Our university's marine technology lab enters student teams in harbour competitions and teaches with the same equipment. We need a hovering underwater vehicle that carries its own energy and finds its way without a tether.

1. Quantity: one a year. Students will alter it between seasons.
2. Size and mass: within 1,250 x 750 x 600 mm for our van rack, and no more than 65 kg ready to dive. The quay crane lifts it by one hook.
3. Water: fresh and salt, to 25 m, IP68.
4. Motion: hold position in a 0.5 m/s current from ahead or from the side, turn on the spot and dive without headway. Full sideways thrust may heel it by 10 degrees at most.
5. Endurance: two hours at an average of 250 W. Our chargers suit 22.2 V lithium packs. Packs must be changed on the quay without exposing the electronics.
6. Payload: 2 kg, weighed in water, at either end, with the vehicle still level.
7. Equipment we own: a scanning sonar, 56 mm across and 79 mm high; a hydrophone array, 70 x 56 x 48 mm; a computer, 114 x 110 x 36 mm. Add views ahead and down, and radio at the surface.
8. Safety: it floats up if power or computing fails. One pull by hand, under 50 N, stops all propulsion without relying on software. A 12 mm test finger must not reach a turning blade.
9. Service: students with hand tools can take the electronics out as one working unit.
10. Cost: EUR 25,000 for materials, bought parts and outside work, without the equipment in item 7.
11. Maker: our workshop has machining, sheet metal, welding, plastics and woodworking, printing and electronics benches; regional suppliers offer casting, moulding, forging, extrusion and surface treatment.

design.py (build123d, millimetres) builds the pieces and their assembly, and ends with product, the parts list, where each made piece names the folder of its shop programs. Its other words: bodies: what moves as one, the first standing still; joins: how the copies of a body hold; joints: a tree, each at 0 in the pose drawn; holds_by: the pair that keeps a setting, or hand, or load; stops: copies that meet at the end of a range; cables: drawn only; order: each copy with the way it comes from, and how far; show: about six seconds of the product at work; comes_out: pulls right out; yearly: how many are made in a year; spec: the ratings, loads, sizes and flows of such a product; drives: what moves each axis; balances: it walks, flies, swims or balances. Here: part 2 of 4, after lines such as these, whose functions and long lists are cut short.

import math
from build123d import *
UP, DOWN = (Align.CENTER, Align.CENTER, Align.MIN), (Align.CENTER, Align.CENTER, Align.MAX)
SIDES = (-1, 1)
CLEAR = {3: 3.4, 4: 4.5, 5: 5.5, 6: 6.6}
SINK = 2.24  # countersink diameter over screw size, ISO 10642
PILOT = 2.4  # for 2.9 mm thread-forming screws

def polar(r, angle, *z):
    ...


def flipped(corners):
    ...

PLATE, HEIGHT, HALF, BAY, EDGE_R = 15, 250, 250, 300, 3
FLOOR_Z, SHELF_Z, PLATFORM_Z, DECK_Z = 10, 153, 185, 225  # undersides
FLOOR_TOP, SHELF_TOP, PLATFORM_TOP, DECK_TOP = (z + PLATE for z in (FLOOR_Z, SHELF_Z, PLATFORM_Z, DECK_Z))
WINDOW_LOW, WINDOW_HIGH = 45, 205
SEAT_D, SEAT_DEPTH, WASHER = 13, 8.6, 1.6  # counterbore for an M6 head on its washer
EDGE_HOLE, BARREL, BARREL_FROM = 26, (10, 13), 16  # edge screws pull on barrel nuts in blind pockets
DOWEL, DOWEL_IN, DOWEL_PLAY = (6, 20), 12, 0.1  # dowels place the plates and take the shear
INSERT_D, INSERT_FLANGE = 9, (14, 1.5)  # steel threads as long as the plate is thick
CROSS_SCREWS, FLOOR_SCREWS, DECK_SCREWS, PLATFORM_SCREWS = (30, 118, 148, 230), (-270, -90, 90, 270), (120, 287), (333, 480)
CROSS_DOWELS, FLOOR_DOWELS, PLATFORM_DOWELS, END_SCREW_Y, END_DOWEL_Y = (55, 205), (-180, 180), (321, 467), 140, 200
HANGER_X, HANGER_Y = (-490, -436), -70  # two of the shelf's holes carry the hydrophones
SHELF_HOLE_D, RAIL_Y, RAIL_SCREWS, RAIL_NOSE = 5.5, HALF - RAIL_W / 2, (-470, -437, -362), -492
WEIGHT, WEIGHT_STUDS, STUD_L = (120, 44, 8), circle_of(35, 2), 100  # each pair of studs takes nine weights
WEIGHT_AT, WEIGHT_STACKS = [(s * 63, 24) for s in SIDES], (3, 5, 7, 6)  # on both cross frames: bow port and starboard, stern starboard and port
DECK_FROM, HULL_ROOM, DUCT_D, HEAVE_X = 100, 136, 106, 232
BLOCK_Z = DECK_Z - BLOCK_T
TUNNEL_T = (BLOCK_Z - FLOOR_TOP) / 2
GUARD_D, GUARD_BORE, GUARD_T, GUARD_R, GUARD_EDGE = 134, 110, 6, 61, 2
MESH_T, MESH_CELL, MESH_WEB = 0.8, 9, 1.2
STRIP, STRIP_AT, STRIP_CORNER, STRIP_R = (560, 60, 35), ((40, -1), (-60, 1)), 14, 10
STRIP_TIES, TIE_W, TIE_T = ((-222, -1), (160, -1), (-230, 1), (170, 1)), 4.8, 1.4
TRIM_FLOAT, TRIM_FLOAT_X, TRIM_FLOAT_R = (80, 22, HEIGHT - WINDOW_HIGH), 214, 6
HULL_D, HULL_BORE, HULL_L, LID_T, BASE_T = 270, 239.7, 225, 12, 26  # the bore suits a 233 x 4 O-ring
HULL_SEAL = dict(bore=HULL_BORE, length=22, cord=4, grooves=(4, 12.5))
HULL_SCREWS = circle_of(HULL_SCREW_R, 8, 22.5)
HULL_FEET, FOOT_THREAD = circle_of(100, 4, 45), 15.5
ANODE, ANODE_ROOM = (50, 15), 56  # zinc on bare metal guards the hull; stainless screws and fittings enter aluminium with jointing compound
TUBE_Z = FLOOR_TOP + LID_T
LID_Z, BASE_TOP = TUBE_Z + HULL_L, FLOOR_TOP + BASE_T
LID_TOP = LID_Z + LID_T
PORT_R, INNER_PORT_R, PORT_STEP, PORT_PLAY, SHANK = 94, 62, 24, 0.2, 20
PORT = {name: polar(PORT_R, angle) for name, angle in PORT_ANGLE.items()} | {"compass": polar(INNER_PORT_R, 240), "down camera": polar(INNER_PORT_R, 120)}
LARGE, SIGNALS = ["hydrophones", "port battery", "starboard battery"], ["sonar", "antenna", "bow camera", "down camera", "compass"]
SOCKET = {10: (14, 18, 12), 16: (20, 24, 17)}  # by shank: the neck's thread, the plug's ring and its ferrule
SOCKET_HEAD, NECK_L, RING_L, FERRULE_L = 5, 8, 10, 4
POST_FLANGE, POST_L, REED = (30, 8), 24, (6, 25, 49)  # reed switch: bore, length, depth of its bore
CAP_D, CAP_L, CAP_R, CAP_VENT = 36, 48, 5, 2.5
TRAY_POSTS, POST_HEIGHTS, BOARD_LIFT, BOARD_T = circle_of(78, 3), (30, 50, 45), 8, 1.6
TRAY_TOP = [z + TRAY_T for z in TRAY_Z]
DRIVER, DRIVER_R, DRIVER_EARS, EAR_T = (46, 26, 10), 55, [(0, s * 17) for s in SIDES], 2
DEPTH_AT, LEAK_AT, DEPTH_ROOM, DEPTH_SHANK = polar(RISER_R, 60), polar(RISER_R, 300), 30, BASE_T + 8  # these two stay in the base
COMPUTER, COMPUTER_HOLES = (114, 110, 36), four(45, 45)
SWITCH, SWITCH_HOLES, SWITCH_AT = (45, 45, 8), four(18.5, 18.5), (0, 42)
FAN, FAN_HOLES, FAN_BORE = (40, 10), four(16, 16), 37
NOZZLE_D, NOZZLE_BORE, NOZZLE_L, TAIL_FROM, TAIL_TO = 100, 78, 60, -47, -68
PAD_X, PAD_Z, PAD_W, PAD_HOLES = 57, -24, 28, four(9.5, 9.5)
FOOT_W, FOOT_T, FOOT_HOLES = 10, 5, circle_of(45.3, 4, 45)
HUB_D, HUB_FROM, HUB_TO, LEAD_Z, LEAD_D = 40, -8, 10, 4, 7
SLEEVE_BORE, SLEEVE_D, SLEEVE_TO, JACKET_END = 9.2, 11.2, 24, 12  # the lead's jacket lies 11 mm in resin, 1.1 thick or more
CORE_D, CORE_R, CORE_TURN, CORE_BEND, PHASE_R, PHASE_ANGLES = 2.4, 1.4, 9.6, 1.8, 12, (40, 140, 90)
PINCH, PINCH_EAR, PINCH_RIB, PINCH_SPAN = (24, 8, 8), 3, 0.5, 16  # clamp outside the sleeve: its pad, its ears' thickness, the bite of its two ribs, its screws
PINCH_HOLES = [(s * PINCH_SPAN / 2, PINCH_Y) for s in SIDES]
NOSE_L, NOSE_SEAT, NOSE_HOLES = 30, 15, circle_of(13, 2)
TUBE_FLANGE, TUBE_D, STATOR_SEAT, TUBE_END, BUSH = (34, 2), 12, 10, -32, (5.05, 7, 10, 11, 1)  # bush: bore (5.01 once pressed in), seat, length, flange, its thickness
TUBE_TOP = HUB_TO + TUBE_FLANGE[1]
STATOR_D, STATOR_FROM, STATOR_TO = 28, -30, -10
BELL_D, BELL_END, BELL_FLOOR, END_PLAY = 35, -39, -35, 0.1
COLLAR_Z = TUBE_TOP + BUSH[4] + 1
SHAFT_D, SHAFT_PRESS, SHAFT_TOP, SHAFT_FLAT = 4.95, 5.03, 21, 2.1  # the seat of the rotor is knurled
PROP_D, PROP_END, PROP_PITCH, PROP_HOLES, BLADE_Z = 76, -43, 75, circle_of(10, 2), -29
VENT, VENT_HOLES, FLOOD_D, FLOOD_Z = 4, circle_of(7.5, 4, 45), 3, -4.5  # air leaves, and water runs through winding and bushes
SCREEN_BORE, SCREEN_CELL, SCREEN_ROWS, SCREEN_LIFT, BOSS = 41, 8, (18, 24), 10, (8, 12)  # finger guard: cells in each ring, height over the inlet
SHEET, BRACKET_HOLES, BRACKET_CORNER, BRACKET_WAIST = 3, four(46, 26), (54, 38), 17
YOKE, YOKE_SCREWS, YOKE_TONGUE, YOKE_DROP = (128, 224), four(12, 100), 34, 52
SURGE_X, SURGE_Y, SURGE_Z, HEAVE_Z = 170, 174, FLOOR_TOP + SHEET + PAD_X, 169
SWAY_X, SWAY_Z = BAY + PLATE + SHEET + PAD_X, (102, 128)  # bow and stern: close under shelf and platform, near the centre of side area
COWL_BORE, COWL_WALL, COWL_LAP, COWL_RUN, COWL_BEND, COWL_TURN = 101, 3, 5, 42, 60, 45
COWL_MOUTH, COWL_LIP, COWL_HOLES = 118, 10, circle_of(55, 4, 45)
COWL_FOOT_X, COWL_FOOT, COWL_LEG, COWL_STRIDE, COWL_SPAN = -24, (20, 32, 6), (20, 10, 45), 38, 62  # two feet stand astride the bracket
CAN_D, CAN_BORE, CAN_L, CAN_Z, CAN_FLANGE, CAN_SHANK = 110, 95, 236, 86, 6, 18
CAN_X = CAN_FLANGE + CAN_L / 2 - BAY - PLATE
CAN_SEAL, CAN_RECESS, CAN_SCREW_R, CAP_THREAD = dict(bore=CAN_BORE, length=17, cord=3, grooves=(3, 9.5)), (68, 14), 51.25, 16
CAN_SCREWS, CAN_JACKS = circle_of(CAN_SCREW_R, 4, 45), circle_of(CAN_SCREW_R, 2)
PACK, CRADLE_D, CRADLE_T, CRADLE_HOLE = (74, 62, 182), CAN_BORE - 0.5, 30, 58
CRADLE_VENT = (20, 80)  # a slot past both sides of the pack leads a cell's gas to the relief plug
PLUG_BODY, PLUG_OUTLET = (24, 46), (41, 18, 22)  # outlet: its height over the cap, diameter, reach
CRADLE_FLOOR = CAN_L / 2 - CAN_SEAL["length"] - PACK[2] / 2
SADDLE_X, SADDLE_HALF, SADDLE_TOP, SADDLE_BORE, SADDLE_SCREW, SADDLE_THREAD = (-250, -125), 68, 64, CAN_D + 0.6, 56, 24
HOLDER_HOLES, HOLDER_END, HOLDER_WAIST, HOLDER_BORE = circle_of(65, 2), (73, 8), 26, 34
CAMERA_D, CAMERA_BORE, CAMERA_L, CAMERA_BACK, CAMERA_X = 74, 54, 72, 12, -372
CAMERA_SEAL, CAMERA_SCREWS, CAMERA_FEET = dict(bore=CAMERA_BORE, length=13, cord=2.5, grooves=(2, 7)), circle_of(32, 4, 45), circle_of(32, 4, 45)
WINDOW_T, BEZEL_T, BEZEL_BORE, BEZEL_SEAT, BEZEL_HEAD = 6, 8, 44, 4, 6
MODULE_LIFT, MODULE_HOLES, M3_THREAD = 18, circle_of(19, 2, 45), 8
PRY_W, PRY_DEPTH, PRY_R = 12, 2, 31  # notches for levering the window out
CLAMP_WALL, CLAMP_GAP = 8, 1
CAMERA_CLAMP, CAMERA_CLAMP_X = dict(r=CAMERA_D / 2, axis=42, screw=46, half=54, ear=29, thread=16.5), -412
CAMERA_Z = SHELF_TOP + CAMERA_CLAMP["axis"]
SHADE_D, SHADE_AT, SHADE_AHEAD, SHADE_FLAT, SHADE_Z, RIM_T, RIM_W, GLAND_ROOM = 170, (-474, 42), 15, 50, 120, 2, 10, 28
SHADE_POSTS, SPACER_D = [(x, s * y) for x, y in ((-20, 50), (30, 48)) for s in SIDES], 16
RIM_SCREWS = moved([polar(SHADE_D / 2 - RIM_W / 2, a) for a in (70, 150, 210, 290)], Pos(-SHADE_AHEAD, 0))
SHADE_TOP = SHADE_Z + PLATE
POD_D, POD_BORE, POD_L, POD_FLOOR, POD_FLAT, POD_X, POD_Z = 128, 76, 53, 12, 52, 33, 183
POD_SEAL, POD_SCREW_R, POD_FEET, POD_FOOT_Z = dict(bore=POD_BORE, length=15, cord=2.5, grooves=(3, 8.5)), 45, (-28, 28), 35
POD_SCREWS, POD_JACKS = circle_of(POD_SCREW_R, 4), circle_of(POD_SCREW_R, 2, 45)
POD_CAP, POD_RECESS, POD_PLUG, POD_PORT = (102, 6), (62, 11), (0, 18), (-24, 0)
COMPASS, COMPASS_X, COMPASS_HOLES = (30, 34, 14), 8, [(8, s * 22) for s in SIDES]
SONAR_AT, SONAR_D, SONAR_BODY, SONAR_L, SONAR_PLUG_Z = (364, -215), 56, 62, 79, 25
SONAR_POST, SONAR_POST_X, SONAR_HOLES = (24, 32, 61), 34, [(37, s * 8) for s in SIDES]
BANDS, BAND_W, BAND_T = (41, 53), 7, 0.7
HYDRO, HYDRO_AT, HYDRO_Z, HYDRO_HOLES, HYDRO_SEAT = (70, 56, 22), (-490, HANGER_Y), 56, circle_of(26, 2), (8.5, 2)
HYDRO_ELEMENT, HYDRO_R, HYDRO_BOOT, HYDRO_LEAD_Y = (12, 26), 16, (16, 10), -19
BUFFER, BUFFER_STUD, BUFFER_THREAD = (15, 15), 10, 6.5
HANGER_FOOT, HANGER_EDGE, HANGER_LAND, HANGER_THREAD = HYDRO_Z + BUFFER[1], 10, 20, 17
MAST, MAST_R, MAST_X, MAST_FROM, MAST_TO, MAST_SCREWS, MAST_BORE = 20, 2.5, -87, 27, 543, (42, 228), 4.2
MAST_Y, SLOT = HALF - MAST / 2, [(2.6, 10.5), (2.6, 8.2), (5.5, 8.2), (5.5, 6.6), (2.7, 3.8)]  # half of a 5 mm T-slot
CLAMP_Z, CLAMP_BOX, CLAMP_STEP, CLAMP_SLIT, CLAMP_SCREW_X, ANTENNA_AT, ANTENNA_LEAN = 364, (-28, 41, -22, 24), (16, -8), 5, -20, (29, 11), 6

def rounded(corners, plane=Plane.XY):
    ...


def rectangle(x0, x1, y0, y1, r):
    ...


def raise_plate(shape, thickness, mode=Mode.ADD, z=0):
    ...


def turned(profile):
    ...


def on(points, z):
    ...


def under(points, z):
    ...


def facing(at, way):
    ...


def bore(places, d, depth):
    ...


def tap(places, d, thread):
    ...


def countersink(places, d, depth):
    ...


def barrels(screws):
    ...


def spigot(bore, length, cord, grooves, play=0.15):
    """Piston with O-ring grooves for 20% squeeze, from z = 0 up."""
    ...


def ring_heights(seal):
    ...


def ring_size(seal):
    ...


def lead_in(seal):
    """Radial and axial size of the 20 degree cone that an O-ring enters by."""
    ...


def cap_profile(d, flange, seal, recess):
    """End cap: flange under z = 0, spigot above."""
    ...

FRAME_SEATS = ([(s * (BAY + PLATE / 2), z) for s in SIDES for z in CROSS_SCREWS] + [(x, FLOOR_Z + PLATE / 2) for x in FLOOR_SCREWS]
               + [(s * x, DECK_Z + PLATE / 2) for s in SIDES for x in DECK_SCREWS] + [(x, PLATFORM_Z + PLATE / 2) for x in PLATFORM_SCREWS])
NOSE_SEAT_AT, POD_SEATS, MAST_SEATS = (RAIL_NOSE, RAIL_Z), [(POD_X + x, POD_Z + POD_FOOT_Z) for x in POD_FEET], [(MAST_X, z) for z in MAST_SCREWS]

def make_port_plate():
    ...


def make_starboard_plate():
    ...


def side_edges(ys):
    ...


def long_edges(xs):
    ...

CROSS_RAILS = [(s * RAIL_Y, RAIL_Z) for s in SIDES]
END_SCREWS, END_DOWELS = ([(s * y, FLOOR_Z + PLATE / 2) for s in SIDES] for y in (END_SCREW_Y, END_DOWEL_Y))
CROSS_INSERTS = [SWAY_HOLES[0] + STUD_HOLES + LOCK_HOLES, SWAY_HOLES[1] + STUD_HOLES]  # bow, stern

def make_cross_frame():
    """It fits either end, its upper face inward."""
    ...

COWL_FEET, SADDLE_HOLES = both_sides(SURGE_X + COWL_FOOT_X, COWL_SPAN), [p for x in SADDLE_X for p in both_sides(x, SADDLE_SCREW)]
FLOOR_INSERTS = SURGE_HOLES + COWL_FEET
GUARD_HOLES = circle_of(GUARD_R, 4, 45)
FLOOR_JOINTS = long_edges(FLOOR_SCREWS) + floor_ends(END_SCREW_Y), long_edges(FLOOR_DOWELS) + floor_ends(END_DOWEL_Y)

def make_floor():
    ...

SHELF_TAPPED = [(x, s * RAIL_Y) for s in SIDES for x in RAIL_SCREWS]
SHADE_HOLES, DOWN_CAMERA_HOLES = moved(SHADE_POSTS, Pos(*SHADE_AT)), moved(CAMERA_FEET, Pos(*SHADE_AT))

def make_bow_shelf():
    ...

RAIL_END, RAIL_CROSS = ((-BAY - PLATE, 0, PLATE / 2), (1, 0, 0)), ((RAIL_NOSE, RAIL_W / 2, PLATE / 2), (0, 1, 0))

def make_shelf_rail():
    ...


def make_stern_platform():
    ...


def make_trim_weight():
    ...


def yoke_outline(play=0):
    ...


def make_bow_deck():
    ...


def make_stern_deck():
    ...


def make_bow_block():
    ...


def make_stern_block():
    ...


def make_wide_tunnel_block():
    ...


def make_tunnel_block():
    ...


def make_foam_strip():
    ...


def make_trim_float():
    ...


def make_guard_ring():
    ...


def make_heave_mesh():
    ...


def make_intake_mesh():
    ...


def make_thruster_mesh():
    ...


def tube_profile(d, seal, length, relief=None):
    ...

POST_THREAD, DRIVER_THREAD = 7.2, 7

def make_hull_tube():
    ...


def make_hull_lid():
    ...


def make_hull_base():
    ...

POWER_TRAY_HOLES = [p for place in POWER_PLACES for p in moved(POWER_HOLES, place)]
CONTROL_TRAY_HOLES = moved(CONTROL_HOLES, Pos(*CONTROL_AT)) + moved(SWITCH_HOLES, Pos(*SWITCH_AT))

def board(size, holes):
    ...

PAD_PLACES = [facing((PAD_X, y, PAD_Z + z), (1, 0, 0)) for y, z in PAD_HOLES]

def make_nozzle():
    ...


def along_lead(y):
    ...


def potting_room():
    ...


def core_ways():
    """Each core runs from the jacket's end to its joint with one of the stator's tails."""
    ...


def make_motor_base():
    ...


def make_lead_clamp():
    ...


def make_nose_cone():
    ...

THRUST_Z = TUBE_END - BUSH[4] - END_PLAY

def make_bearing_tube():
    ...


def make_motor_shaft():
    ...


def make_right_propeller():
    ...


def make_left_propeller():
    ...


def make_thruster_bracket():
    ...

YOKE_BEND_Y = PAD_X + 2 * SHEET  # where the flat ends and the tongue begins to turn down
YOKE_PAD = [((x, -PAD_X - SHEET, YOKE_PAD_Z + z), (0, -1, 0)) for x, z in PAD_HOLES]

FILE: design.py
def yoke_flat():
    with BuildSketch() as flat:
        add(yoke_outline())
        Circle(DUCT_D / 2, mode=Mode.SUBTRACT)
        add(rectangle(-YOKE_TONGUE / 2 - SHEET, YOKE_TONGUE / 2 + SHEET, -YOKE_BEND_Y, 0, 0), mode=Mode.SUBTRACT)
        with Locations(*[(s * (YOKE_TONGUE + SHEET) / 2, -YOKE_BEND_Y) for s in SIDES]):
            SlotOverall(3 * SHEET, SHEET, rotation=90, mode=Mode.SUBTRACT)
    return flat.sketch


def make_heave_yoke():
    with BuildPart() as yoke:
        raise_plate(yoke_flat(), SHEET)
        y, low = -PAD_X, SHEET - YOKE_DROP
        tongue = [(-YOKE_BEND_Y - 1, 0, 0), (y - SHEET, 0, SHEET), (y - SHEET, low, 0), (y, low, 0), (y, SHEET, 2 * SHEET), (-YOKE_BEND_Y - 1, SHEET, 0)]
        extrude(rounded(tongue, Plane.YZ), YOKE_TONGUE / 2, both=True)
        bore(on(YOKE_SCREWS, SHEET), 4, SHEET)
        countersink([facing(*hole) for hole in YOKE_PAD], 3, SHEET)
    return yoke.part


def cowl_mouth(side):
    """The mouth's plane, seen from the nozzle's inlet; the cowl turns toward its own side."""
    return Pos(-COWL_RUN, side * COWL_BEND) * Rot(0, 0, -side * COWL_TURN) * Pos(-COWL_LIP, -side * COWL_BEND) * Plane((0, 0, 0), (0, 0, 1), (-1, 0, 0)).location


def intake_cowl(side):
    r, foot = COWL_BORE / 2, FLOOR_TOP - SURGE_Z
    with BuildPart() as cowl:
        for size in (COWL_FOOT, COWL_LEG):
            with Locations(*[(COWL_FOOT_X, s * (COWL_STRIDE + size[1] / 2), foot) for s in SIDES]):
                Box(*size, align=UP)
        for radius, mode in ((r + COWL_WALL, Mode.ADD), (r, Mode.SUBTRACT)):
            if mode == Mode.SUBTRACT:
                with Locations(cowl_mouth(side)):
                    Cylinder(COWL_MOUTH / 2, COWL_LIP, align=DOWN)
                bore([cowl_mouth(side)], COWL_BORE, COWL_LIP)
            with BuildSketch(Plane.YZ.offset(-COWL_RUN), mode=Mode.PRIVATE) as section:
                Circle(radius)
            extrude(section.sketch, COWL_RUN + COWL_LAP, mode=mode)
            revolve(section.sketch, Axis((-COWL_RUN, side * COWL_BEND, 0), (0, 0, -side)), COWL_TURN, mode=mode)
        bore([cowl_mouth(side) * Pos(x, y) for x, y in COWL_HOLES], PILOT, COWL_LIP - 0.5)
        bore(on([(COWL_FOOT_X, s * COWL_SPAN) for s in SIDES], foot + COWL_FOOT[2]), CLEAR[6], COWL_FOOT[2])
        with Locations((0, side * r, 9)):
            Box(20, 24, 30, mode=Mode.SUBTRACT)
    return cowl.part


def make_port_cowl():
    return intake_cowl(-1)


def make_starboard_cowl():
    return intake_cowl(1)


# ---- Batteries
CAN_PROFILE, CAN_CAP_PROFILE = tube_profile(CAN_D, CAN_SEAL, CAN_L), cap_profile(CAN_D, CAN_FLANGE, CAN_SEAL, CAN_RECESS)


def make_battery_tube():
    with BuildPart() as tube:
        turned(CAN_PROFILE)
        tap(on(CAN_SCREWS, CAN_L) + under(CAN_SCREWS, 0), 3, CAP_THREAD)
    return tube.part


def make_battery_cap():
    with BuildPart() as cap:
        turned(CAN_CAP_PROFILE)
        bore(under([(0, 0)], -CAN_FLANGE), 16 + PORT_PLAY, CAN_SEAL["length"])
        bore(on(CAN_SCREWS, 0), CLEAR[3], CAN_FLANGE)
        bore(on(CAN_JACKS, 0), 3, CAN_FLANGE)
    return cap.part


def pack_pocket():
    return rectangle(-PACK[0] / 2, PACK[0] / 2, -PACK[1] / 2, PACK[1] / 2, 7)


def cradle_vent():
    return rectangle(-CRADLE_VENT[0] / 2, CRADLE_VENT[0] / 2, -CRADLE_VENT[1] / 2, CRADLE_VENT[1] / 2, 7)


def make_pack_cradle():
    with BuildPart() as cradle:
        Cylinder(CRADLE_D / 2, CRADLE_T, align=UP)
        raise_plate(pack_pocket(), CRADLE_T, Mode.SUBTRACT, CRADLE_FLOOR)
        bore([Pos(0, 0, CRADLE_T)], CRADLE_HOLE, CRADLE_T)
        raise_plate(cradle_vent(), CRADLE_T, Mode.SUBTRACT)
    return cradle.part


def make_battery_saddle():
    """A ring with a rounded mouth, through which the housing slides."""
    with BuildPart() as ring:
        half = [(SADDLE_HALF, FLOOR_TOP - CAN_Z, 4), (SADDLE_HALF, SADDLE_TOP, 60)]
        raise_plate(rounded(half + [(-x, y, r) for x, y, r in reversed(half)]), PLATE)
        bore([Pos(0, 0, PLATE)], SADDLE_BORE, PLATE)
        fillet(ring.faces().sort_by(Axis.Z)[-1].inner_wires()[0].edges(), EDGE_R)
        tap([facing(*hole) for hole in SADDLE_FEET], 6, SADDLE_THREAD)
    return ring.part


def make_battery_holder():
    """A bar on the front cap's jacking threads: two screws lock it to the cross frame."""
    with BuildPart() as bar:
        x, y = HOLDER_END
        half = [(x, y, 6), (0, HOLDER_WAIST, 40), (-x, y, 6)]
        raise_plate(rounded(half + flipped(half)), SHEET)
        bore([Pos(0, 0, SHEET)], HOLDER_BORE, SHEET)
        bore(on(CAN_JACKS, SHEET), CLEAR[3], SHEET)
        bore(on(HOLDER_HOLES, SHEET), CLEAR[6], SHEET)
    return bar.part


def clamp_holes(screw, top, way=1):
    return [((s * screw, top, PLATE / 2), (0, way, 0)) for s in SIDES]


SADDLE_FEET = clamp_holes(SADDLE_SCREW, FLOOR_TOP - CAN_Z, -1)


# ---- Cameras
def saddle_holes(r, axis, screw, half, ear, thread):
    return clamp_holes(screw, -CLAMP_GAP) + clamp_holes(screw, -axis, -1)


def saddle(r, axis, screw, half, ear, thread):
    with BuildPart() as block:
        raise_plate(rectangle(-half, half, -axis, -CLAMP_GAP, 2), PLATE)
        bore([Pos(0, 0, PLATE)], 2 * r, PLATE)
        tap([facing(*hole) for hole in saddle_holes(r, axis, screw, half, ear, thread)], 6, thread)
    return block.part


def strap(r, axis, screw, half, ear, thread):
    with BuildPart() as bow:
        with BuildSketch() as outline:
            Circle(r + CLAMP_WALL)
            Rectangle(2 * half, 2 * ear)
            split(bisect_by=Plane.XZ.offset(-CLAMP_GAP), keep=Keep.BOTTOM)
            fillet(outline.vertices().filter_by(lambda v: abs(v.Y - ear) < 0.01 and abs(v.X) < half - 1), 2.5)
            Circle(r, mode=Mode.SUBTRACT)
        extrude(amount=PLATE)
        bore([facing(*hole) for hole in clamp_holes(screw, ear)], CLEAR[6], ear)
    return bow.part


def make_camera_saddle():
    return saddle(**CAMERA_CLAMP)


def make_camera_strap():
    return strap(**CAMERA_CLAMP)


def cup_profile(d, length, floor, seal):
    r, (out, along) = seal["bore"] / 2, lead_in(seal)
    return [(0, 0), (d / 2 - 1, 0), (d / 2, 1), (d / 2, length - 0.5), (d / 2 - 0.5, length), (r + out, length), (r, length - along), (r, floor), (0, floor)]


CAMERA_PROFILE, MODULE_THREAD, CAMERA_FOOT_THREAD = cup_profile(CAMERA_D, CAMERA_L, CAMERA_BACK, CAMERA_SEAL), 6.5, 12
WINDOW_PROFILE = [(0, -WINDOW_T), (CAMERA_D / 2, -WINDOW_T), (CAMERA_D / 2, 0), *spigot(**CAMERA_SEAL), (0, CAMERA_SEAL["length"])]
BEZEL_PROFILE = [(BEZEL_BORE / 2, 0), (CAMERA_D / 2, 0), (CAMERA_D / 2, BEZEL_T, 2), (BEZEL_BORE / 2 + 4, BEZEL_T), (BEZEL_BORE / 2, 1)]


def pry_notch(side):
    return rectangle(side * PRY_R, side * (CAMERA_D / 2 + PRY_W), -PRY_W / 2, PRY_W / 2, 4)


def make_camera_body():
    with BuildPart() as body:
        turned(CAMERA_PROFILE)
        bore(under([(0, 0)], 0), 10 + PORT_PLAY, CAMERA_BACK)
        tap(on(CAMERA_SCREWS, CAMERA_L), 3, M3_THREAD)
        tap(on(MODULE_HOLES, CAMERA_BACK), 3, MODULE_THREAD)
        tap(under(CAMERA_FEET, 0), 4, CAMERA_FOOT_THREAD)
        for side in SIDES:
            raise_plate(pry_notch(side), PRY_DEPTH, Mode.SUBTRACT, CAMERA_L - PRY_DEPTH)
    return body.part


def make_camera_window():
    with BuildPart() as window:
        turned(WINDOW_PROFILE)
        bore(on(CAMERA_SCREWS, 0), CLEAR[3], WINDOW_T)
    return window.part


def make_camera_bezel():
    with BuildPart() as bezel:
        turned(BEZEL_PROFILE)
        bore(on(CAMERA_SCREWS, BEZEL_T), CLEAR[3], BEZEL_T)
        bore(on(CAMERA_SCREWS, BEZEL_T), BEZEL_HEAD, BEZEL_T - BEZEL_SEAT)
    return bezel.part


def shade_outline(inset=0):
    with BuildSketch() as disc:
        with Locations((-SHADE_AHEAD, 0)):
            Circle(SHADE_D / 2 - inset)
        split(bisect_by=Plane.YZ.offset(SHADE_FLAT - inset), keep=Keep.BOTTOM)
        fillet(disc.vertices().group_by(Axis.X)[-1], 16 - inset)
    return disc.sketch


def make_camera_shade():
    with BuildPart() as shade:
        raise_plate(shade_outline(), PLATE)
        bore([Pos(0, 0, PLATE)], CAMERA_D + 2, PLATE)
        bore(on(SHADE_POSTS, PLATE), 6, PLATE)
        bore(on(RIM_SCREWS, PLATE), 4, PLATE)
    return shade.part


def make_shade_rim():
    with BuildPart() as rim:
        raise_plate(shade_outline(), RIM_T)
        raise_plate(shade_outline(RIM_W), RIM_T, Mode.SUBTRACT)
        bore(on(RIM_SCREWS, RIM_T), CLEAR[4], RIM_T)
    return rim.part


SPACER_L = SHELF_Z - SHADE_TOP
SPACER_PROFILE = [(CLEAR[6] / 2, 0), (SPACER_D / 2 - 0.5, 0), (SPACER_D / 2, 0.5), (SPACER_D / 2, SPACER_L - 0.5), (SPACER_D / 2 - 0.5, SPACER_L), (CLEAR[6] / 2, SPACER_L)]


def make_shade_spacer():
    with BuildPart() as spacer:
        turned(SPACER_PROFILE)
    return spacer.part


# ---- Compass pod, sonar post, hydrophone hanger and mast
POD_PROFILE, POD_CAP_PROFILE = cup_profile(POD_D, POD_L, POD_FLOOR, POD_SEAL), cap_profile(*POD_CAP, POD_SEAL, POD_RECESS)
POD_SIDE, POD_THREAD = [((x, -POD_FLAT, POD_FOOT_Z), (0, -1, 0)) for x in POD_FEET], 14
POD_CAP_PLUG = (POD_PLUG[0], -POD_PLUG[1])


def make_compass_pod():
    with BuildPart() as pod:
        turned(POD_PROFILE)
        split(bisect_by=Plane.XZ.offset(POD_FLAT), keep=Keep.BOTTOM)
        bore(under([POD_PORT], 0), 10 + PORT_PLAY, POD_FLOOR)
        tap(on(POD_SCREWS, POD_L), 3, CAP_THREAD)
        tap(on(COMPASS_HOLES, POD_FLOOR), 3, DRIVER_THREAD)
        tap([facing(*hole) for hole in POD_SIDE], 6, POD_THREAD)
    return pod.part


def make_compass_cap():
    with BuildPart() as cap:
        turned(POD_CAP_PROFILE)
        bore(under([POD_CAP_PLUG], -POD_CAP[1]), 10 + PORT_PLAY, POD_SEAL["length"])
        countersink(under(POD_SCREWS, -POD_CAP[1]), 3, POD_CAP[1])
        bore(on(POD_JACKS, 0), 3, POD_CAP[1])
    return cap.part


def sonar_post_outline():
    length, width, _ = SONAR_POST
    return rectangle(SONAR_POST_X - length / 2, SONAR_POST_X + length / 2, -width / 2, width / 2, 6)


def make_sonar_post():
    with BuildPart() as post:
        raise_plate(sonar_post_outline(), SONAR_POST[2])
        Cylinder(SONAR_D / 2, SONAR_POST[2], align=UP, mode=Mode.SUBTRACT)
        bore(under(SONAR_HOLES, 0), 3.4, 14)
    return post.part


HANGER_TOP = [((x - HYDRO_AT[0], SHELF_Z - HANGER_FOOT, PLATE / 2), (0, 1, 0)) for x in HANGER_X]
HANGER_FEET = [((x, 0, PLATE / 2), (0, -1, 0)) for x, y in HYDRO_HOLES]


def make_hydrophone_hanger():
    foot, height = HYDRO[0] / 2, SHELF_Z - HANGER_FOOT
    front, back = (x - HYDRO_AT[0] + s * HANGER_EDGE for x, s in zip(HANGER_X, SIDES))
    with BuildPart() as hanger:
        raise_plate(rounded([(-foot, 0, 2), (foot, 0, 2), (foot, HANGER_LAND, 12), (back, height - HANGER_LAND, 12), (back, height, 2),
                             (front, height, 2), (front, height - HANGER_LAND, 12), (-foot, HANGER_LAND, 12)]), PLATE)
        tap([facing(*hole) for hole in HANGER_TOP], 5, HANGER_THREAD)
        tap([facing(*hole) for hole in HANGER_FEET], 4, BUFFER_STUD + 2)
    return hanger.part


def mast_section():
    with BuildSketch() as section:
        RectangleRounded(MAST, MAST, MAST_R)
        Circle(MAST_BORE / 2, mode=Mode.SUBTRACT)
        with PolarLocations(0, 4):
            Polygon(*SLOT[::-1], *[(-x, y) for x, y in SLOT], align=None, mode=Mode.SUBTRACT)
    return section.sketch


def make_mast():
    with BuildPart() as mast:
        raise_plate(mast_section(), MAST_TO - MAST_FROM)
    return mast.part


CLAMP_SCREW = ((CLAMP_SCREW_X, CLAMP_BOX[2], PLATE / 2), (0, -1, 0))


def make_mast_clamp():
    with BuildPart() as clamp:
        (x0, x1, y0, y1), (x, y) = CLAMP_BOX, CLAMP_STEP
        raise_plate(rounded([(*corner, 3) for corner in ((x0, y0), (x, y0), (x, y), (x1, y), (x1, y1), (x0, y1))]), PLATE)
        raise_plate(rectangle(-MAST / 2, MAST / 2, -MAST / 2, MAST / 2, MAST_R), PLATE, Mode.SUBTRACT)
        raise_plate(rectangle(CLAMP_BOX[0], 0, -CLAMP_SLIT / 2, CLAMP_SLIT / 2, 0), PLATE, Mode.SUBTRACT)
        bore(on([ANTENNA_AT], PLATE), 8, PLATE)
        bore([facing(*CLAMP_SCREW)], 5, CLAMP_BOX[3] - CLAMP_BOX[2])
        bore([facing(*CLAMP_SCREW)], CLEAR[5], -CLAMP_BOX[2])
    return clamp.part


# ---- Bought parts
def hexagon(across, height, z=0, mode=Mode.ADD):
    with BuildSketch(Plane.XY.offset(z)) as section:
        RegularPolygon(across / 2, 6, major_radius=False)
    extrude(section.sketch, height, mode=mode)


def make_cap_screw(d, length):
    head, key = {3: (5.5, 2.5), 4: (7, 3), 5: (8.5, 4), 6: (10, 5)}[d]
    with BuildPart() as screw:
        turned([(0, -length), (d / 2, -length), (d / 2, 0), (head / 2, 0), (head / 2, d), (0, d)])
        hexagon(key, d, 0.45 * d, Mode.SUBTRACT)
    return screw.part


def make_button_screw(d, length):
    with BuildPart() as screw:
        turned([(0, -length), (d / 2, -length), (d / 2, 0), (0.88 * d, 0), (0.88 * d, 0.2 * d), (0.45 * d, 0.55 * d), (0, 0.55 * d)])
        hexagon(0.62 * d, d, 0.2 * d, Mode.SUBTRACT)
    return screw.part


def make_washer_screw(screw, washer):
    """A screw with a captive washer, which stands on z = 0."""
    with BuildPart() as pair:
        add(Pos(0, 0, washer[1]) * screw)
        Cylinder(washer[0] / 2, washer[1], align=UP)
    return pair.part


def make_sunk_screw(d, length):
    with BuildPart() as screw:
        turned([(0, -length), (d / 2, -length), (d / 2, -(SINK - 1) * d / 2), (SINK * d / 2, 0), (0, 0)])
        hexagon(0.62 * d, d, -0.4 * d, Mode.SUBTRACT)
    return screw.part


def make_tapping_screw(d, length):
    with BuildPart() as screw:
        turned([(0, -length), (0.1 * d, -length), (d / 2, 0.8 * d - length), (d / 2, 0), (0.95 * d, 0), (0.95 * d, 0.48 * d), (0.62 * d, 0.83 * d), (0, 0.83 * d)])
    return screw.part


def make_sleeve(inside, outside, length, align=UP):
    with BuildPart() as sleeve:
        Cylinder(outside / 2, length, align=align)
        if inside:
            Cylinder(inside / 2, length, align=align, mode=Mode.SUBTRACT)
    return sleeve.part


def make_nut(d, across):
    with BuildPart() as nut:
        hexagon(across, d / 2)
        Hole(d / 2)
    return nut.part


def make_lock_nut():
    with BuildPart() as nut:
        hexagon(10, 5.2)
        Cylinder(4.7, 7, align=UP)
        Hole(3)
    return nut.part


def make_barrel_nut():
    """Its thread lies along z, its slotted end toward +x."""
    with BuildPart() as nut:
        Cylinder(BARREL[0] / 2, BARREL[1], rotation=(0, 90, 0))
        Hole(3)
        with Locations((BARREL[1] / 2, 0, 0)):
            Box(3, 1.2, BARREL[0], mode=Mode.SUBTRACT)
    return nut.part


def make_insert():
    with BuildPart() as insert:
        r, (flange, thick) = INSERT_D / 2 + 0.02, INSERT_FLANGE
        turned([(3, 0), (flange / 2, 0), (flange / 2, -thick), (r, -thick), (r, 0.5 - PLATE), (r - 0.5, -PLATE), (3, -PLATE)])
    return insert.part


def make_dowel():
    with BuildPart() as dowel:
        Cylinder(DOWEL[0] / 2, DOWEL[1], align=UP)
        chamfer(dowel.edges().filter_by(GeomType.CIRCLE), 0.6)
    return dowel.part


def make_o_ring(inside, cord):
    with BuildPart() as ring:
        Torus((inside + cord) / 2, cord / 2)
    return ring.part


FACE_RING = {10: (12, 1.5), 16: (19, 2)}


def face_groove(d):
    return 0.78 * FACE_RING[d][1]


def make_fitting(d, neck, cable=0, shank=SHANK, head=7, taper=0):
    """Bulkhead fitting with a face seal: a penetrator, plug, socket or sensor. neck is its diameter and height over the hexagon."""
    inside, cord = FACE_RING[d]
    with BuildPart() as fitting:
        hexagon({10: 19, 16: 26}[d], head)
        add(make_sleeve(inside - 0.2, inside + 2.7 * cord - 0.2, face_groove(d)), mode=Mode.SUBTRACT)
        Cylinder(d / 2, shank, align=DOWN)
        if neck:
            turned([(0, head), (neck[0] / 2, head), (neck[0] / 2 - taper, head + neck[1], 1.5), (0, head + neck[1])])
        if cable:
            bore([Pos(0, 0, head + neck[1])], cable + 0.4, head + neck[1] - 0.5)
            bore(under([(0, 0)], -shank), 0.62 * d, shank - 0.5)
    return fitting.part


def make_socket(d):
    """Bulkhead socket with a keyed well in its threaded neck; its contacts are left out"""
    neck, top = SOCKET[d][0], SOCKET_HEAD + NECK_L
    with BuildPart() as socket:
        add(make_fitting(d, (neck, NECK_L), head=SOCKET_HEAD))
        bore([Pos(0, 0, top)], neck - 4, NECK_L - 2)
        with Locations((neck / 2 - 2.3, 0, top - 1)):
            Box(1.6, 1.8, NECK_L - 3, align=DOWN)
        bore(under([(0, 0)], -SHANK), 0.62 * d, SHANK)
    return socket.part


def make_plug(d, cable):
    """Keyed cable plug, z = 0 on the socket's hexagon; its coupling ring is drawn as one with it"""
    (neck, ring, ferrule), top = SOCKET[d], RING_L + FERRULE_L
    with BuildPart() as plug:
        turned([(0, 3), (neck / 2 - 2.05, 3), (neck / 2 - 2.05, NECK_L), (neck / 2, NECK_L), (neck / 2, 1), (ring / 2, 1), (ring / 2, RING_L, 1),
                (ferrule / 2, RING_L), (ferrule / 2, top, 1), (0, top)])
        with Locations((neck / 2 - 2.3, 0, 3)):
            Box(2, 2, NECK_L - 3.5, align=UP, mode=Mode.SUBTRACT)
        bore([Pos(0, 0, top)], cable + 0.4, FERRULE_L)
    return plug.part


def make_battery_connector():  # socket and plug are drawn mated
    with BuildPart() as connector:
        add(make_fitting(16, PLUG_BODY, shank=CAN_SHANK))
        with Locations((0, 0, 12)):
            Cylinder(PLUG_BODY[0] / 2 + 2, 16, align=UP)
        with Locations(facing((0, 0, PLUG_OUTLET[0]), (0, 1, 0))):
            Cylinder(PLUG_OUTLET[1] / 2, PLUG_OUTLET[2], align=UP)
    return connector.part


def make_stator():
    with BuildPart() as stator:
        with Locations((0, 0, STATOR_FROM)):
            Cylinder(STATOR_D / 2, STATOR_TO - STATOR_FROM, align=UP)
        with PolarLocations(STATOR_D / 2, 9, 10):
            Box(3, 1.6, 4 * NOZZLE_L, mode=Mode.SUBTRACT)
        Hole(STATOR_SEAT / 2)
    return stator.part


def make_lead_potting():
    """The resin as it has set round jacket, cores and joints; it is poured with the motor nose down."""
    with BuildPart() as resin:
        add(potting_room())
        bore([along_lead(SLEEVE_TO)], LEAD_D, SLEEVE_TO - JACKET_END)
        for corners in core_ways():
            with BuildLine() as way:
                FilletPolyline(*corners, radius=CORE_BEND)
            with BuildSketch(Plane(corners[0], z_dir=(0, -1, 0))):
                Circle(CORE_D / 2)
            sweep(path=way.wire(), mode=Mode.SUBTRACT)
    return resin.part


def make_rotor():
    r = BELL_D / 2
    with BuildPart() as rotor:
        turned([(2.5, BELL_END), (r, BELL_END), (r, STATOR_TO), (r - 1.3, STATOR_TO), (r - 1.3, BELL_FLOOR), (5, BELL_FLOOR), (5, THRUST_Z), (2.5, THRUST_Z)])
        with Locations((0, 0, (STATOR_FROM + STATOR_TO) / 2)):
            with PolarLocations(r - 2.05, 12):
                Box(2, 6, 16)
        bore(on(PROP_HOLES, BELL_FLOOR), 3, BELL_FLOOR - BELL_END)
        bore(on(VENT_HOLES, BELL_FLOOR), VENT, BELL_FLOOR - BELL_END)
    return rotor.part


def make_bush():
    inside, seat, length, flange, thick = BUSH
    with BuildPart() as bush:
        turned([(inside / 2, -length), (seat / 2 + 0.02, -length), (seat / 2 + 0.02, 0), (flange / 2, 0), (flange / 2, thick), (inside / 2, thick)])
        with PolarLocations(inside / 2, 3):  # water grooves along the bore and across the thrust face
            Box(0.8, 0.8, 4 * length, mode=Mode.SUBTRACT)
        with Locations((0, 0, thick)):
            with PolarLocations(flange / 3, 3):
                Box(flange / 2, 0.8, 0.8, mode=Mode.SUBTRACT)
    return bush.part


def make_collar():
    with BuildPart() as collar:
        add(make_sleeve(5, 10, 6))
        bore([facing((0, -5, 3), (0, -1, 0))], 3, 5)
    return collar.part


def make_driver():
    with BuildPart() as driver:
        Box(*DRIVER, align=UP)
        Box(9, 2 * DRIVER_EARS[1][1] + 8, EAR_T, align=UP)
        bore(on(DRIVER_EARS, EAR_T), CLEAR[3], EAR_T)
    return driver.part


def make_tray_post(length):
    with BuildPart() as post:
        hexagon(7, length)
        bore([Pos(0, 0, length)], 4, 10)
        Cylinder(2, 6 if length == POST_HEIGHTS[0] else 12, align=DOWN)
    return post.part


def make_computer():
    with BuildPart() as computer:
        raise_plate(rectangle(-COMPUTER[0] / 2, COMPUTER[0] / 2, -COMPUTER[1] / 2, COMPUTER[1] / 2, 12), COMPUTER[2])
        bore(under(COMPUTER_HOLES, 0), 4, 8)
    return computer.part

def make_network_switch():
    with BuildPart() as unit:
        add(board(SWITCH[:2], SWITCH_HOLES))
        with GridLocations(13, 22, 3, 2):
            Box(9, 5, SWITCH[2], align=UP)
        Box(12, 12, 3, align=UP)
    return unit.part


def make_fan():
    with BuildPart() as fan:
        raise_plate(rectangle(-FAN[0] / 2, FAN[0] / 2, -FAN[0] / 2, FAN[0] / 2, 4), FAN[1])
        bore([Pos(0, 0, FAN[1])], FAN_BORE + 1, FAN[1])
        bore(on(FAN_HOLES, FAN[1]), CLEAR[3], FAN[1])
        for angle in (0, 90):
            Box(FAN[0] - 1, 3, 1.5, rotation=(0, 0, angle), align=UP)
        Cylinder(9, 2, align=UP)
    return fan.part


def make_fan_rotor():
    with BuildPart() as rotor:
        with Locations((0, 0, 5.5)):
            Cylinder(9, 6.8)
            with PolarLocations(13, 7):
                Box(9.6, 8, 0.8, rotation=(40, 0, 0))
    return rotor.part


def make_box(*size):
    with BuildPart() as box:
        Box(*size, align=UP)
    return box.part


def make_pack():
    with BuildPart() as pack:
        raise_plate(pack_pocket(), PACK[2])
    return pack.part


def make_camera_module():
    with BuildPart() as module:
        add(board((35, 35), MODULE_HOLES))
        Box(16, 16, 10, align=UP)
        Cylinder(7, 26, align=UP)
    return module.part


def make_compass():
    with BuildPart() as compass:
        with Locations((COMPASS_X, 0)):
            Box(*COMPASS, align=UP)
            Box(10, 52, EAR_T, align=UP)
        bore(on(COMPASS_HOLES, EAR_T), CLEAR[3], EAR_T)
    return compass.part


def make_sonar_body():
    with BuildPart() as body:
        Cylinder(SONAR_D / 2, SONAR_BODY, align=UP)
        with Locations(facing((0, 0, SONAR_PLUG_Z), (0, 1, 0))):
            Cylinder(7, SONAR_D / 2 + 12, align=UP)
        with Locations((0, 0, SONAR_BODY)):
            Cylinder(4, 8, align=UP)
    return body.part


def make_sonar_head():
    with BuildPart() as head:
        turned([(4.03, SONAR_BODY + 0.2), (SONAR_D / 2, SONAR_BODY + 0.2), (SONAR_D / 2, SONAR_L, 4), (0, SONAR_L), (0, SONAR_BODY + 8), (4.03, SONAR_BODY + 8)])
        with Locations((-SONAR_D / 2, 0, SONAR_BODY + 7)):
            Box(2, 16, 9, mode=Mode.SUBTRACT)
    return head.part


def make_hose_clamp():
    end, half, r = SONAR_POST_X + SONAR_POST[0] / 2, SONAR_POST[1] / 2, SONAR_D / 2
    lean = math.degrees(math.atan2(half - 6, end - 6) + math.acos((r - 6) / math.hypot(half - 6, end - 6)))
    with BuildPart() as band:
        for more, mode in ((BAND_T, Mode.ADD), (0, Mode.SUBTRACT)):
            touch, corner = polar(r + more, lean), polar(6 + more, lean)
            meet = half - 6 + corner[1] - (6 + more - corner[0]) / math.tan(math.radians(lean))
            Cylinder(r + more, BAND_W, align=UP, mode=mode)
            side = [(touch[0], -touch[1], 0), (end + more, -meet, 6 + more)]
            raise_plate(rounded(side + flipped(side)), BAND_W, mode)
        with Locations((end + BAND_T + 3.9, 0, 0)):
            Box(8, 18, BAND_W, align=UP)
    return band.part


def make_hydrophones():
    with BuildPart() as array:
        Box(*HYDRO, align=DOWN)
        with Locations((0, 0, -HYDRO[2])):
            with PolarLocations(HYDRO_R, 3, 90):
                Cylinder(HYDRO_ELEMENT[0] / 2, HYDRO_ELEMENT[1], align=DOWN)
        with Locations((0, HYDRO_LEAD_Y)):
            Cylinder(HYDRO_BOOT[0] / 2, HYDRO_BOOT[1], align=UP)
        bore(on(HYDRO_HOLES, 0), CLEAR[4], HYDRO[2])
        bore(under(HYDRO_HOLES, -HYDRO[2]), *HYDRO_SEAT)
    return array.part


def make_rubber_buffer():
    """Rubber bonded between two stainless plates, one with a stud and one with a nut; drawn as one"""
    with BuildPart() as buffer:
        Cylinder(BUFFER[0] / 2, BUFFER[1], align=UP)
        with Locations((0, 0, BUFFER[1])):
            Cylinder(2, BUFFER_STUD, align=UP)
        bore(under([(0, 0)], 0), 4, BUFFER_THREAD)
    return buffer.part


def make_slot_nut():
    with BuildPart() as nut:
        extrude(rounded([(-5, 0, 0), (-5, -1.5, 0), (-2.6, -4, 0), (2.6, -4, 0), (5, -1.5, 0), (5, 0, 0)], Plane.XZ), 6, both=True)
        Hole(2.5)
    return nut.part


def make_antenna():
    with BuildPart() as antenna:
        Cylinder(4, PLATE, align=DOWN)
        Cylinder(7.5, 8, align=UP)
        with Locations(Pos(0, 0, 4) * Rot(0, -ANTENNA_LEAN, 0)):
            Cone(7, 4.5, 140, align=UP)
    return antenna.part


def make_cable_tie(width, height, radii, rise=0):
    """A loop round a section from y = 0 to width and z = 0 to height, its head on top; beyond the plate its underside climbs by rise."""
    with BuildPart() as tie:
        for t, mode in ((TIE_T, Mode.ADD), (0, Mode.SUBTRACT)):
            loop = [(*p, r + t) for p, r in zip(((-t, -t), (width + t, rise - t), (width + t, height + t), (-t, height + t)), radii)]
            extrude(rounded(loop[:1] + [(PLATE, -t, 10)] * bool(rise) + loop[1:], Plane.YZ), TIE_W / 2, both=True, mode=mode)
        with Locations((0, 12, height + 0.2)):
            Box(TIE_W + 2.4, 8, 5, align=UP)
    return tie.part


# ---- Where things stand
def place(at, z_dir, x_dir):
    return Plane(at, x_dir, z_dir).location


FLIP, TURN = Rot(180, 0, 0), Rot(0, 0, 180)
ENDS = [TURN, Location()]  # bow, stern
THRUSTERS = {"surge port": place((SURGE_X, -SURGE_Y, SURGE_Z), (-1, 0, 0), (0, 0, -1)),
             "surge starboard": place((SURGE_X, SURGE_Y, SURGE_Z), (-1, 0, 0), (0, 0, -1)),
             **{f"heave {name}": end * place((HEAVE_X, 0, HEAVE_Z), (0, 0, -1), (0, -1, 0)) for name, end in zip(("bow", "stern"), ENDS)},
             **{f"sway {name}": end * place((SWAY_X, PAD_Z, z), (0, -1, 0), (-1, 0, 0)) for name, end, z in zip(("bow", "stern"), ENDS, SWAY_Z)}}
T = list(THRUSTERS.values())
LEVEL, SWAYS = T[:2] + T[4:], T[4:]
HUBS = {name: t if name in ("surge port", "heave bow", "heave stern") else t * TURN for name, t in THRUSTERS.items()}  # the motor fits its nozzle with the lead to either side
BRACKETS = [t * place((PAD_X + SHEET, 0, PAD_Z), (-1, 0, 0), (0, 0, 1)) for t in LEVEL]
SCREENS = [t * Pos(0, 0, -NOZZLE_L) * FLIP for t in LEVEL] + [t * Pos(0, 0, SCREEN_LIFT) for t in SWAYS]
OUTER = [place((0, s * (HALF + PLATE), 0), (0, s, 0), (-s, 0, 0)) for s in SIDES]
CROSS = [end * place((BAY + PLATE, 0, 0), (-1, 0, 0), (0, -1, 0)) for end in ENDS]
HEAVES, INLETS = [end * Pos(HEAVE_X, 0, DECK_TOP) for end in ENDS], [end * Pos(HEAVE_X, 0, FLOOR_Z) * FLIP for end in ENDS]
COWLS = [Pos(SURGE_X, s * SURGE_Y, SURGE_Z) for s in SIDES]
MOUTHS = [at * cowl_mouth(s) for at, s in zip(COWLS, SIDES)]
LID, BASE = Pos(0, 0, LID_Z) * FLIP, Pos(0, 0, TUBE_Z)
CANS = [place((CAN_X - CAN_L / 2, s * SURGE_Y, CAN_Z), (1, 0, 0), (0, 1, 0)) for s in SIDES]
CAN_CAPS = [can * end for can in CANS for end in (Location(), Pos(0, 0, CAN_L) * FLIP)]
SADDLES = [place((x + PLATE / 2, s * SURGE_Y, CAN_Z), (-1, 0, 0), (0, -1, 0)) for x in SADDLE_X for s in SIDES]
HOLDERS = [can * Pos(0, 0, -CAN_FLANGE) * FLIP for can in CANS]
STACKS = [cross * Pos(*at) * FLIP for cross in CROSS for at in WEIGHT_AT]
FLOOR, PLATFORM, RAILS, DECKS = Pos(0, 0, FLOOR_Z), Pos(0, 0, PLATFORM_Z), [Pos(0, s * RAIL_Y, SHELF_TOP) for s in SIDES], [end * Pos(0, 0, DECK_Z) for end in ENDS]
CAMERAS = [place((CAMERA_X, 0, CAMERA_Z), (-1, 0, 0), (0, -1, 0)), Pos(*SHADE_AT, SHELF_Z) * FLIP]
WINDOWS = [camera * Pos(0, 0, CAMERA_L) * FLIP for camera in CAMERAS]
CAMERA_CLAMP_PLACE = place((CAMERA_CLAMP_X - PLATE / 2, 0, CAMERA_Z), (1, 0, 0), (0, 1, 0))
POD = Pos(POD_X, POD_FLAT - HALF, POD_Z)
POD_LID = POD * Pos(0, 0, POD_L) * FLIP
SONAR, SHADE, STOP = Pos(*SONAR_AT, PLATFORM_TOP), Pos(*SHADE_AT, SHADE_Z), Pos(*PORT["stop"], LID_TOP)
STALK = STOP * Pos(0, 0, POST_FLANGE[1] + CAP_L)
MAST_CLAMP, ARRAY = Pos(MAST_X, MAST_Y, CLAMP_Z), Pos(*HYDRO_AT, HYDRO_Z)
POWER_Z, CONTROL_Z = TRAY_TOP[0] + BOARD_LIFT, TRAY_TOP[2] + BOARD_LIFT
BOARD_FEET = on(POWER_TRAY_HOLES, TRAY_TOP[0]) + on(CONTROL_TRAY_HOLES, TRAY_TOP[2])

# Bulkhead fittings: where each stands, and the wall that its nut bears behind
CAN_WALL, POD_WALL = CAN_FLANGE + CAN_SEAL["length"] - CAN_RECESS[1], POD_CAP[1] + POD_SEAL["length"] - POD_RECESS[1]
ON_LID = {name: (Pos(*at, LID_TOP), LID_T) for name, at in PORT.items()}
SOCKETS = [ON_LID[name] for name in [*THRUSTERS, *SIGNALS]]
PENETRATORS = [(camera * FLIP, CAMERA_BACK) for camera in CAMERAS] + [(POD * Pos(*POD_PORT) * FLIP, POD_FLOOR)]
POD_VENT, DEPTH = (POD_LID * Pos(*POD_CAP_PLUG, -POD_CAP[1]) * FLIP, POD_WALL), (Pos(*DEPTH_AT, FLOOR_TOP) * FLIP, BASE_T)
M10_PORTS = SOCKETS + [ON_LID["network"], ON_LID["vent"]] + PENETRATORS + [POD_VENT, DEPTH]
CAN_PORTS = [(cap * Pos(0, 0, -CAN_FLANGE) * FLIP, CAN_WALL) for cap in CAN_CAPS]
M16_PORTS = [ON_LID[name] for name in LARGE] + CAN_PORTS[1::2] + CAN_PORTS[::2]


def on_lid(names, height=0):
    return [Pos(*PORT[name], LID_TOP + height) for name in names]


def seated(points, side, depth=SEAT_DEPTH):
    return [OUTER[side > 0] * Pos(-side * x, z, -depth) for x, z in points]


def barrel_places(at, screws, way=-1):
    return [at * place((*centre, PLATE / 2), out, (0, 0, way)) for centre, (_, out) in zip(barrels(screws), screws)]


def dowel_places(at, dowels):
    return [at * facing(*hole) * Pos(0, 0, -DOWEL_IN) for hole in dowels]


FRAME_PLACES = (seated(FRAME_SEATS, -1) + seated(FRAME_SEATS, 1) + [CROSS[0] * at for at in on(CROSS_RAILS, PLATE - SEAT_DEPTH)]
                + [cross * at for cross in CROSS for at in under(END_SCREWS, SEAT_DEPTH)])
SHORT_PLACES = (seated([NOSE_SEAT_AT], -1) + seated([NOSE_SEAT_AT], 1) + seated(POD_SEATS, -1) + on(SHELF_TAPPED, SHELF_TOP + PLATE - SEAT_DEPTH))
FOOT_PLACES, SHADE_PLACES = under(HULL_FEET, FLOOR_Z), on(SHADE_HOLES, SHELF_TOP)

# What each plate is fitted with before it joins the frame
BARRELS = {"floor": barrel_places(FLOOR, FLOOR_JOINTS[0]), "platform": barrel_places(PLATFORM, long_edges(PLATFORM_SCREWS)),
           "shelf": [at for rail in RAILS for at in barrel_places(rail, [RAIL_END])],
           **{f"{end} frame": barrel_places(cross, side_edges(CROSS_SCREWS), 1) for end, cross in zip(("bow", "stern"), CROSS)},
           **{f"{end} deck": barrel_places(at, long_edges(DECK_SCREWS)) for end, at in zip(("bow", "stern"), DECKS)}}
DOWELS = {"floor": dowel_places(FLOOR, FLOOR_JOINTS[1]), "platform": dowel_places(PLATFORM, long_edges(PLATFORM_DOWELS)),
          **{f"{end} frame": dowel_places(cross, side_edges(CROSS_DOWELS)) for end, cross in zip(("bow", "stern"), CROSS)}}
INSERTS = {"floor": under(FLOOR_INSERTS, FLOOR_Z),
           **{f"{end} frame": [cross * at for at in on(holes, PLATE)] for end, cross, holes in zip(("bow", "stern"), CROSS, CROSS_INSERTS)}}

if __name__ == "__main__":
    button3, button4, button6, tapping = make_button_screw(3, 8), make_button_screw(4, 12), make_button_screw(6, 16), make_tapping_screw(2.9, 13)
    cap6, short6 = (make_washer_screw(make_cap_screw(6, length), (12, WASHER)) for length in (30, 20))
    ring, short_tapping = make_guard_ring(), make_tapping_screw(2.9, 9.5)

    def each(shape, places):
        return [at * shape for at in places]

    def within(places, inner):
        return [a * b for a in places for b in inner]

    def seals(seal, caps):
        return each(make_o_ring(*ring_size(seal)), within(caps, [Pos(0, 0, z) for z in ring_heights(seal)]))

    def racked(shape, places):
        return each(shape, within([LID], places))

    assembly = Compound(children=[
        FLOOR * make_floor(),  # Floor-1
        Plane.XZ.offset(HALF).location * make_port_plate(),  # Port plate-1
        Plane.XZ.offset(-HALF - PLATE).location * make_starboard_plate(),  # Starboard plate-1
        *each(make_cross_frame(), CROSS),  # Cross frame
        Pos(0, 0, SHELF_Z) * make_bow_shelf(),  # Bow shelf-1
        *each(make_shelf_rail(), RAILS),  # Shelf rail
        PLATFORM * make_stern_platform(),  # Stern platform-1
        *each(cap6, FRAME_PLACES),  # Frame screw
        *each(short6, SHORT_PLACES),  # Short screw
        *each(make_barrel_nut(), sum(BARRELS.values(), [])),  # Barrel nut
        *each(make_dowel(), sum(DOWELS.values(), [])),  # Dowel
        *each(make_insert(), sum(INSERTS.values(), [])),  # Frame insert
        *each(make_trim_weight(), [at * Pos(0, 0, k * WEIGHT[2]) for at, count in zip(STACKS, WEIGHT_STACKS) for k in range(count)]),  # Trim weight
        *each(make_sleeve(0, 6, STUD_L, DOWN), within(STACKS, on(WEIGHT_STUDS, STUD_L - PLATE + 1))),  # Weight stud
        *each(make_lock_nut(), [at * nut for at, count in zip(STACKS, WEIGHT_STACKS) for nut in on(WEIGHT_STUDS, count * WEIGHT[2])]),  # Weight nut
        DECKS[0] * make_bow_deck(),  # Bow deck-1
        DECKS[1] * make_stern_deck(),  # Stern deck-1
        TURN * Pos(0, 0, BLOCK_Z) * make_bow_block(),  # Bow block-1
        Pos(0, 0, BLOCK_Z) * make_stern_block(),  # Stern block-1
        *each(make_wide_tunnel_block(), [TURN * Pos(0, 0, FLOOR_TOP + k * TUNNEL_T) for k in (0, 1)]),  # Wide tunnel block
        *each(make_tunnel_block(), [Pos(0, 0, FLOOR_TOP + k * TUNNEL_T) for k in (0, 1)]),  # Tunnel block
        *each(make_foam_strip(), [Pos(x, s * (HALF + PLATE + STRIP[1] / 2), HEIGHT - STRIP[2]) * ENDS[s < 0] for x, s in STRIP_AT]),  # Foam strip
        *each(make_cable_tie(PLATE + STRIP[1], HEIGHT - WINDOW_HIGH, (EDGE_R, 1, STRIP_R, EDGE_R), HEIGHT - WINDOW_HIGH - STRIP[2]), [Pos(x, s * HALF, WINDOW_HIGH) * ENDS[s > 0] for x, s in STRIP_TIES]),  # Strip tie
        Pos(TRIM_FLOAT_X, TRIM_FLOAT[1] / 2 - HALF, WINDOW_HIGH) * make_trim_float(),  # Trim float-1
        Pos(TRIM_FLOAT_X, -HALF - PLATE, WINDOW_HIGH) * make_cable_tie(PLATE + TRIM_FLOAT[1], TRIM_FLOAT[2], (EDGE_R, 1, TRIM_FLOAT_R, EDGE_R)),  # Trim tie-1
        *each(make_heave_mesh(), HEAVES + INLETS),  # Heave mesh
        HEAVES[0] * Pos(0, 0, MESH_T) * ring,  # Bow guard ring-1
        HEAVES[1] * Pos(0, 0, MESH_T) * ring,  # Stern guard ring-1
        *each(ring, within(INLETS, [Pos(0, 0, MESH_T)])),  # Floor guard ring
        *each(make_button_screw(3, 16), within(HEAVES + INLETS, on(GUARD_HOLES, MESH_T + GUARD_T))),  # Guard screw
        *each(make_heave_yoke(), within(HEAVES, [Pos(0, 0, -PLATE)])),  # Heave yoke
        *each(make_washer_screw(make_button_screw(4, 20), (12, 1)), within(HEAVES, on(YOKE_SCREWS, 0))),  # Yoke screw

        *each(make_nozzle(), T),  # Nozzle
        *each(make_sleeve(3, 4, 5, DOWN), within(T, PAD_PLACES)),  # Pad insert
        *each(make_motor_base(), HUBS.values()),  # Motor base
        *each(make_lead_clamp(), HUBS.values()),  # Lead clamp
        *each(short_tapping, within(HUBS.values(), on(PINCH_HOLES, LEAD_Z + PINCH_EAR))),  # Pinch screw
        *each(make_lead_potting(), HUBS.values()),  # Lead potting
        *each(tapping, within(T[:4], on(FOOT_HOLES, 0))),  # Strut screw
        *each(make_thruster_mesh(), SCREENS),  # Thruster mesh
        *each(short_tapping, within(SCREENS[:4], on(FOOT_HOLES, MESH_T))),  # Outlet screw
        *each(make_sleeve(3.2, 6, SCREEN_LIFT), within(SWAYS, on(FOOT_HOLES, 0))),  # Mesh spacer
        *each(make_tapping_screw(2.9, 25), within(SCREENS[4:], on(FOOT_HOLES, MESH_T))),  # Inlet screw
        *each(make_bearing_tube(), T),  # Bearing tube
        *each(make_bush(), within(T, [Pos(0, 0, TUBE_TOP), Pos(0, 0, TUBE_END) * FLIP])),  # Bush
        *each(make_stator(), T),  # Stator
        *each(make_rotor(), T),  # Rotor
        *each(make_motor_shaft(), T),  # Motor shaft
        *each(make_sleeve(5.3, 10, 1), within(T, [Pos(0, 0, COLLAR_Z - 1)])),  # Thrust washer
        *each(make_collar(), within(T, [Pos(0, 0, COLLAR_Z)])),  # Shaft collar
        *each(make_sleeve(0, 3, 3, DOWN), within(T, [facing((0, -SHAFT_FLAT - 3, COLLAR_Z + 3), (0, -1, 0))])),  # Collar screw
        *each(make_nose_cone(), T),  # Nose cone
        *each(tapping, within(T, on(NOSE_HOLES, NOSE_SEAT))),  # Nose screw
        *each(make_right_propeller(), T[::2]),  # Right propeller
        *each(make_left_propeller(), T[1::2]),  # Left propeller
        *each(button3, within(T, under(PROP_HOLES, PROP_END))),  # Propeller screw
        *each(make_thruster_bracket(), BRACKETS),  # Thruster bracket
        *each(make_sunk_screw(3, 8), within(T, within(PAD_PLACES, [Pos(0, 0, SHEET)]))),  # Pad screw
        *each(button6, within(BRACKETS, on(BRACKET_HOLES, SHEET))),  # Bracket screw
        COWLS[0] * make_port_cowl(),  # Port cowl-1
        COWLS[1] * make_starboard_cowl(),  # Starboard cowl-1
        *each(make_washer_screw(make_button_screw(6, 20), (16, WASHER)), on(COWL_FEET, FLOOR_TOP + COWL_FOOT[2])),  # Cowl screw
        *each(make_intake_mesh(), MOUTHS),  # Intake mesh
        *each(short_tapping, within(MOUTHS, on(COWL_HOLES, MESH_T))),  # Mesh screw

        BASE * make_hull_base(),  # Hull base-1
        BASE * make_hull_tube(),  # Hull tube-1
        LID * make_hull_lid(),  # Hull lid-1
        *seals(HULL_SEAL, [BASE, LID]),  # Hull O-ring
        *each(make_sunk_screw(5, 35), within([BASE, LID], under(HULL_SCREWS, -LID_T))),  # Hull screw
        *each(cap6, FOOT_PLACES),  # Foot screw
        Pos(0, 0, FLOOR_TOP) * make_sleeve(CLEAR[6], *ANODE, DOWN),  # Anode-1
        Pos(0, 0, FLOOR_TOP - ANODE[1]) * FLIP * cap6,  # Anode screw-1
        *each(make_socket(10), on_lid(THRUSTERS)),  # Thruster socket
        *each(make_plug(10, LEAD_D), on_lid(THRUSTERS, SOCKET_HEAD)),  # Thruster plug
        *each(make_socket(10), on_lid(SIGNALS)),  # Signal socket
        *each(make_plug(10, 6), on_lid(SIGNALS, SOCKET_HEAD)),  # Signal plug
        *each(make_socket(16), on_lid(LARGE[:1])),  # Hydrophone socket
        *each(make_plug(16, 12), on_lid(LARGE[:1], SOCKET_HEAD)),  # Hydrophone plug
        *each(make_socket(16), on_lid(LARGE[1:])),  # Supply socket
        *each(make_plug(16, 12), on_lid(LARGE[1:], SOCKET_HEAD)),  # Supply plug
        *each(make_fitting(10, (16, 5), LEAD_D), [at for at, wall in PENETRATORS]),  # Penetrator
        ON_LID["network"][0] * make_fitting(10, (13, 60), taper=2.5),  # Network socket-1
        ON_LID["vent"][0] * make_fitting(10, (13, 27)),  # Vacuum plug-1
        POD_VENT[0] * make_fitting(10, None, head=4),  # Pod plug-1
        DEPTH[0] * make_fitting(10, (14, 6), shank=DEPTH_SHANK),  # Depth sensor-1
        *each(make_o_ring(*FACE_RING[10]), [at * Pos(0, 0, face_groove(10) / 2) for at, wall in M10_PORTS]),  # Port O-ring
        *each(make_nut(10, 16), [at * Pos(0, 0, -wall) * FLIP for at, wall in M10_PORTS]),  # Port nut
        *each(make_battery_connector(), [at for at, wall in M16_PORTS[3:5]]),  # Battery connector
        *each(make_fitting(16, None, shank=CAN_SHANK), [at for at, wall in M16_PORTS[5:]]),  # Relief plug
        *each(make_o_ring(*FACE_RING[16]), [at * Pos(0, 0, face_groove(16) / 2) for at, wall in M16_PORTS]),  # Large O-ring
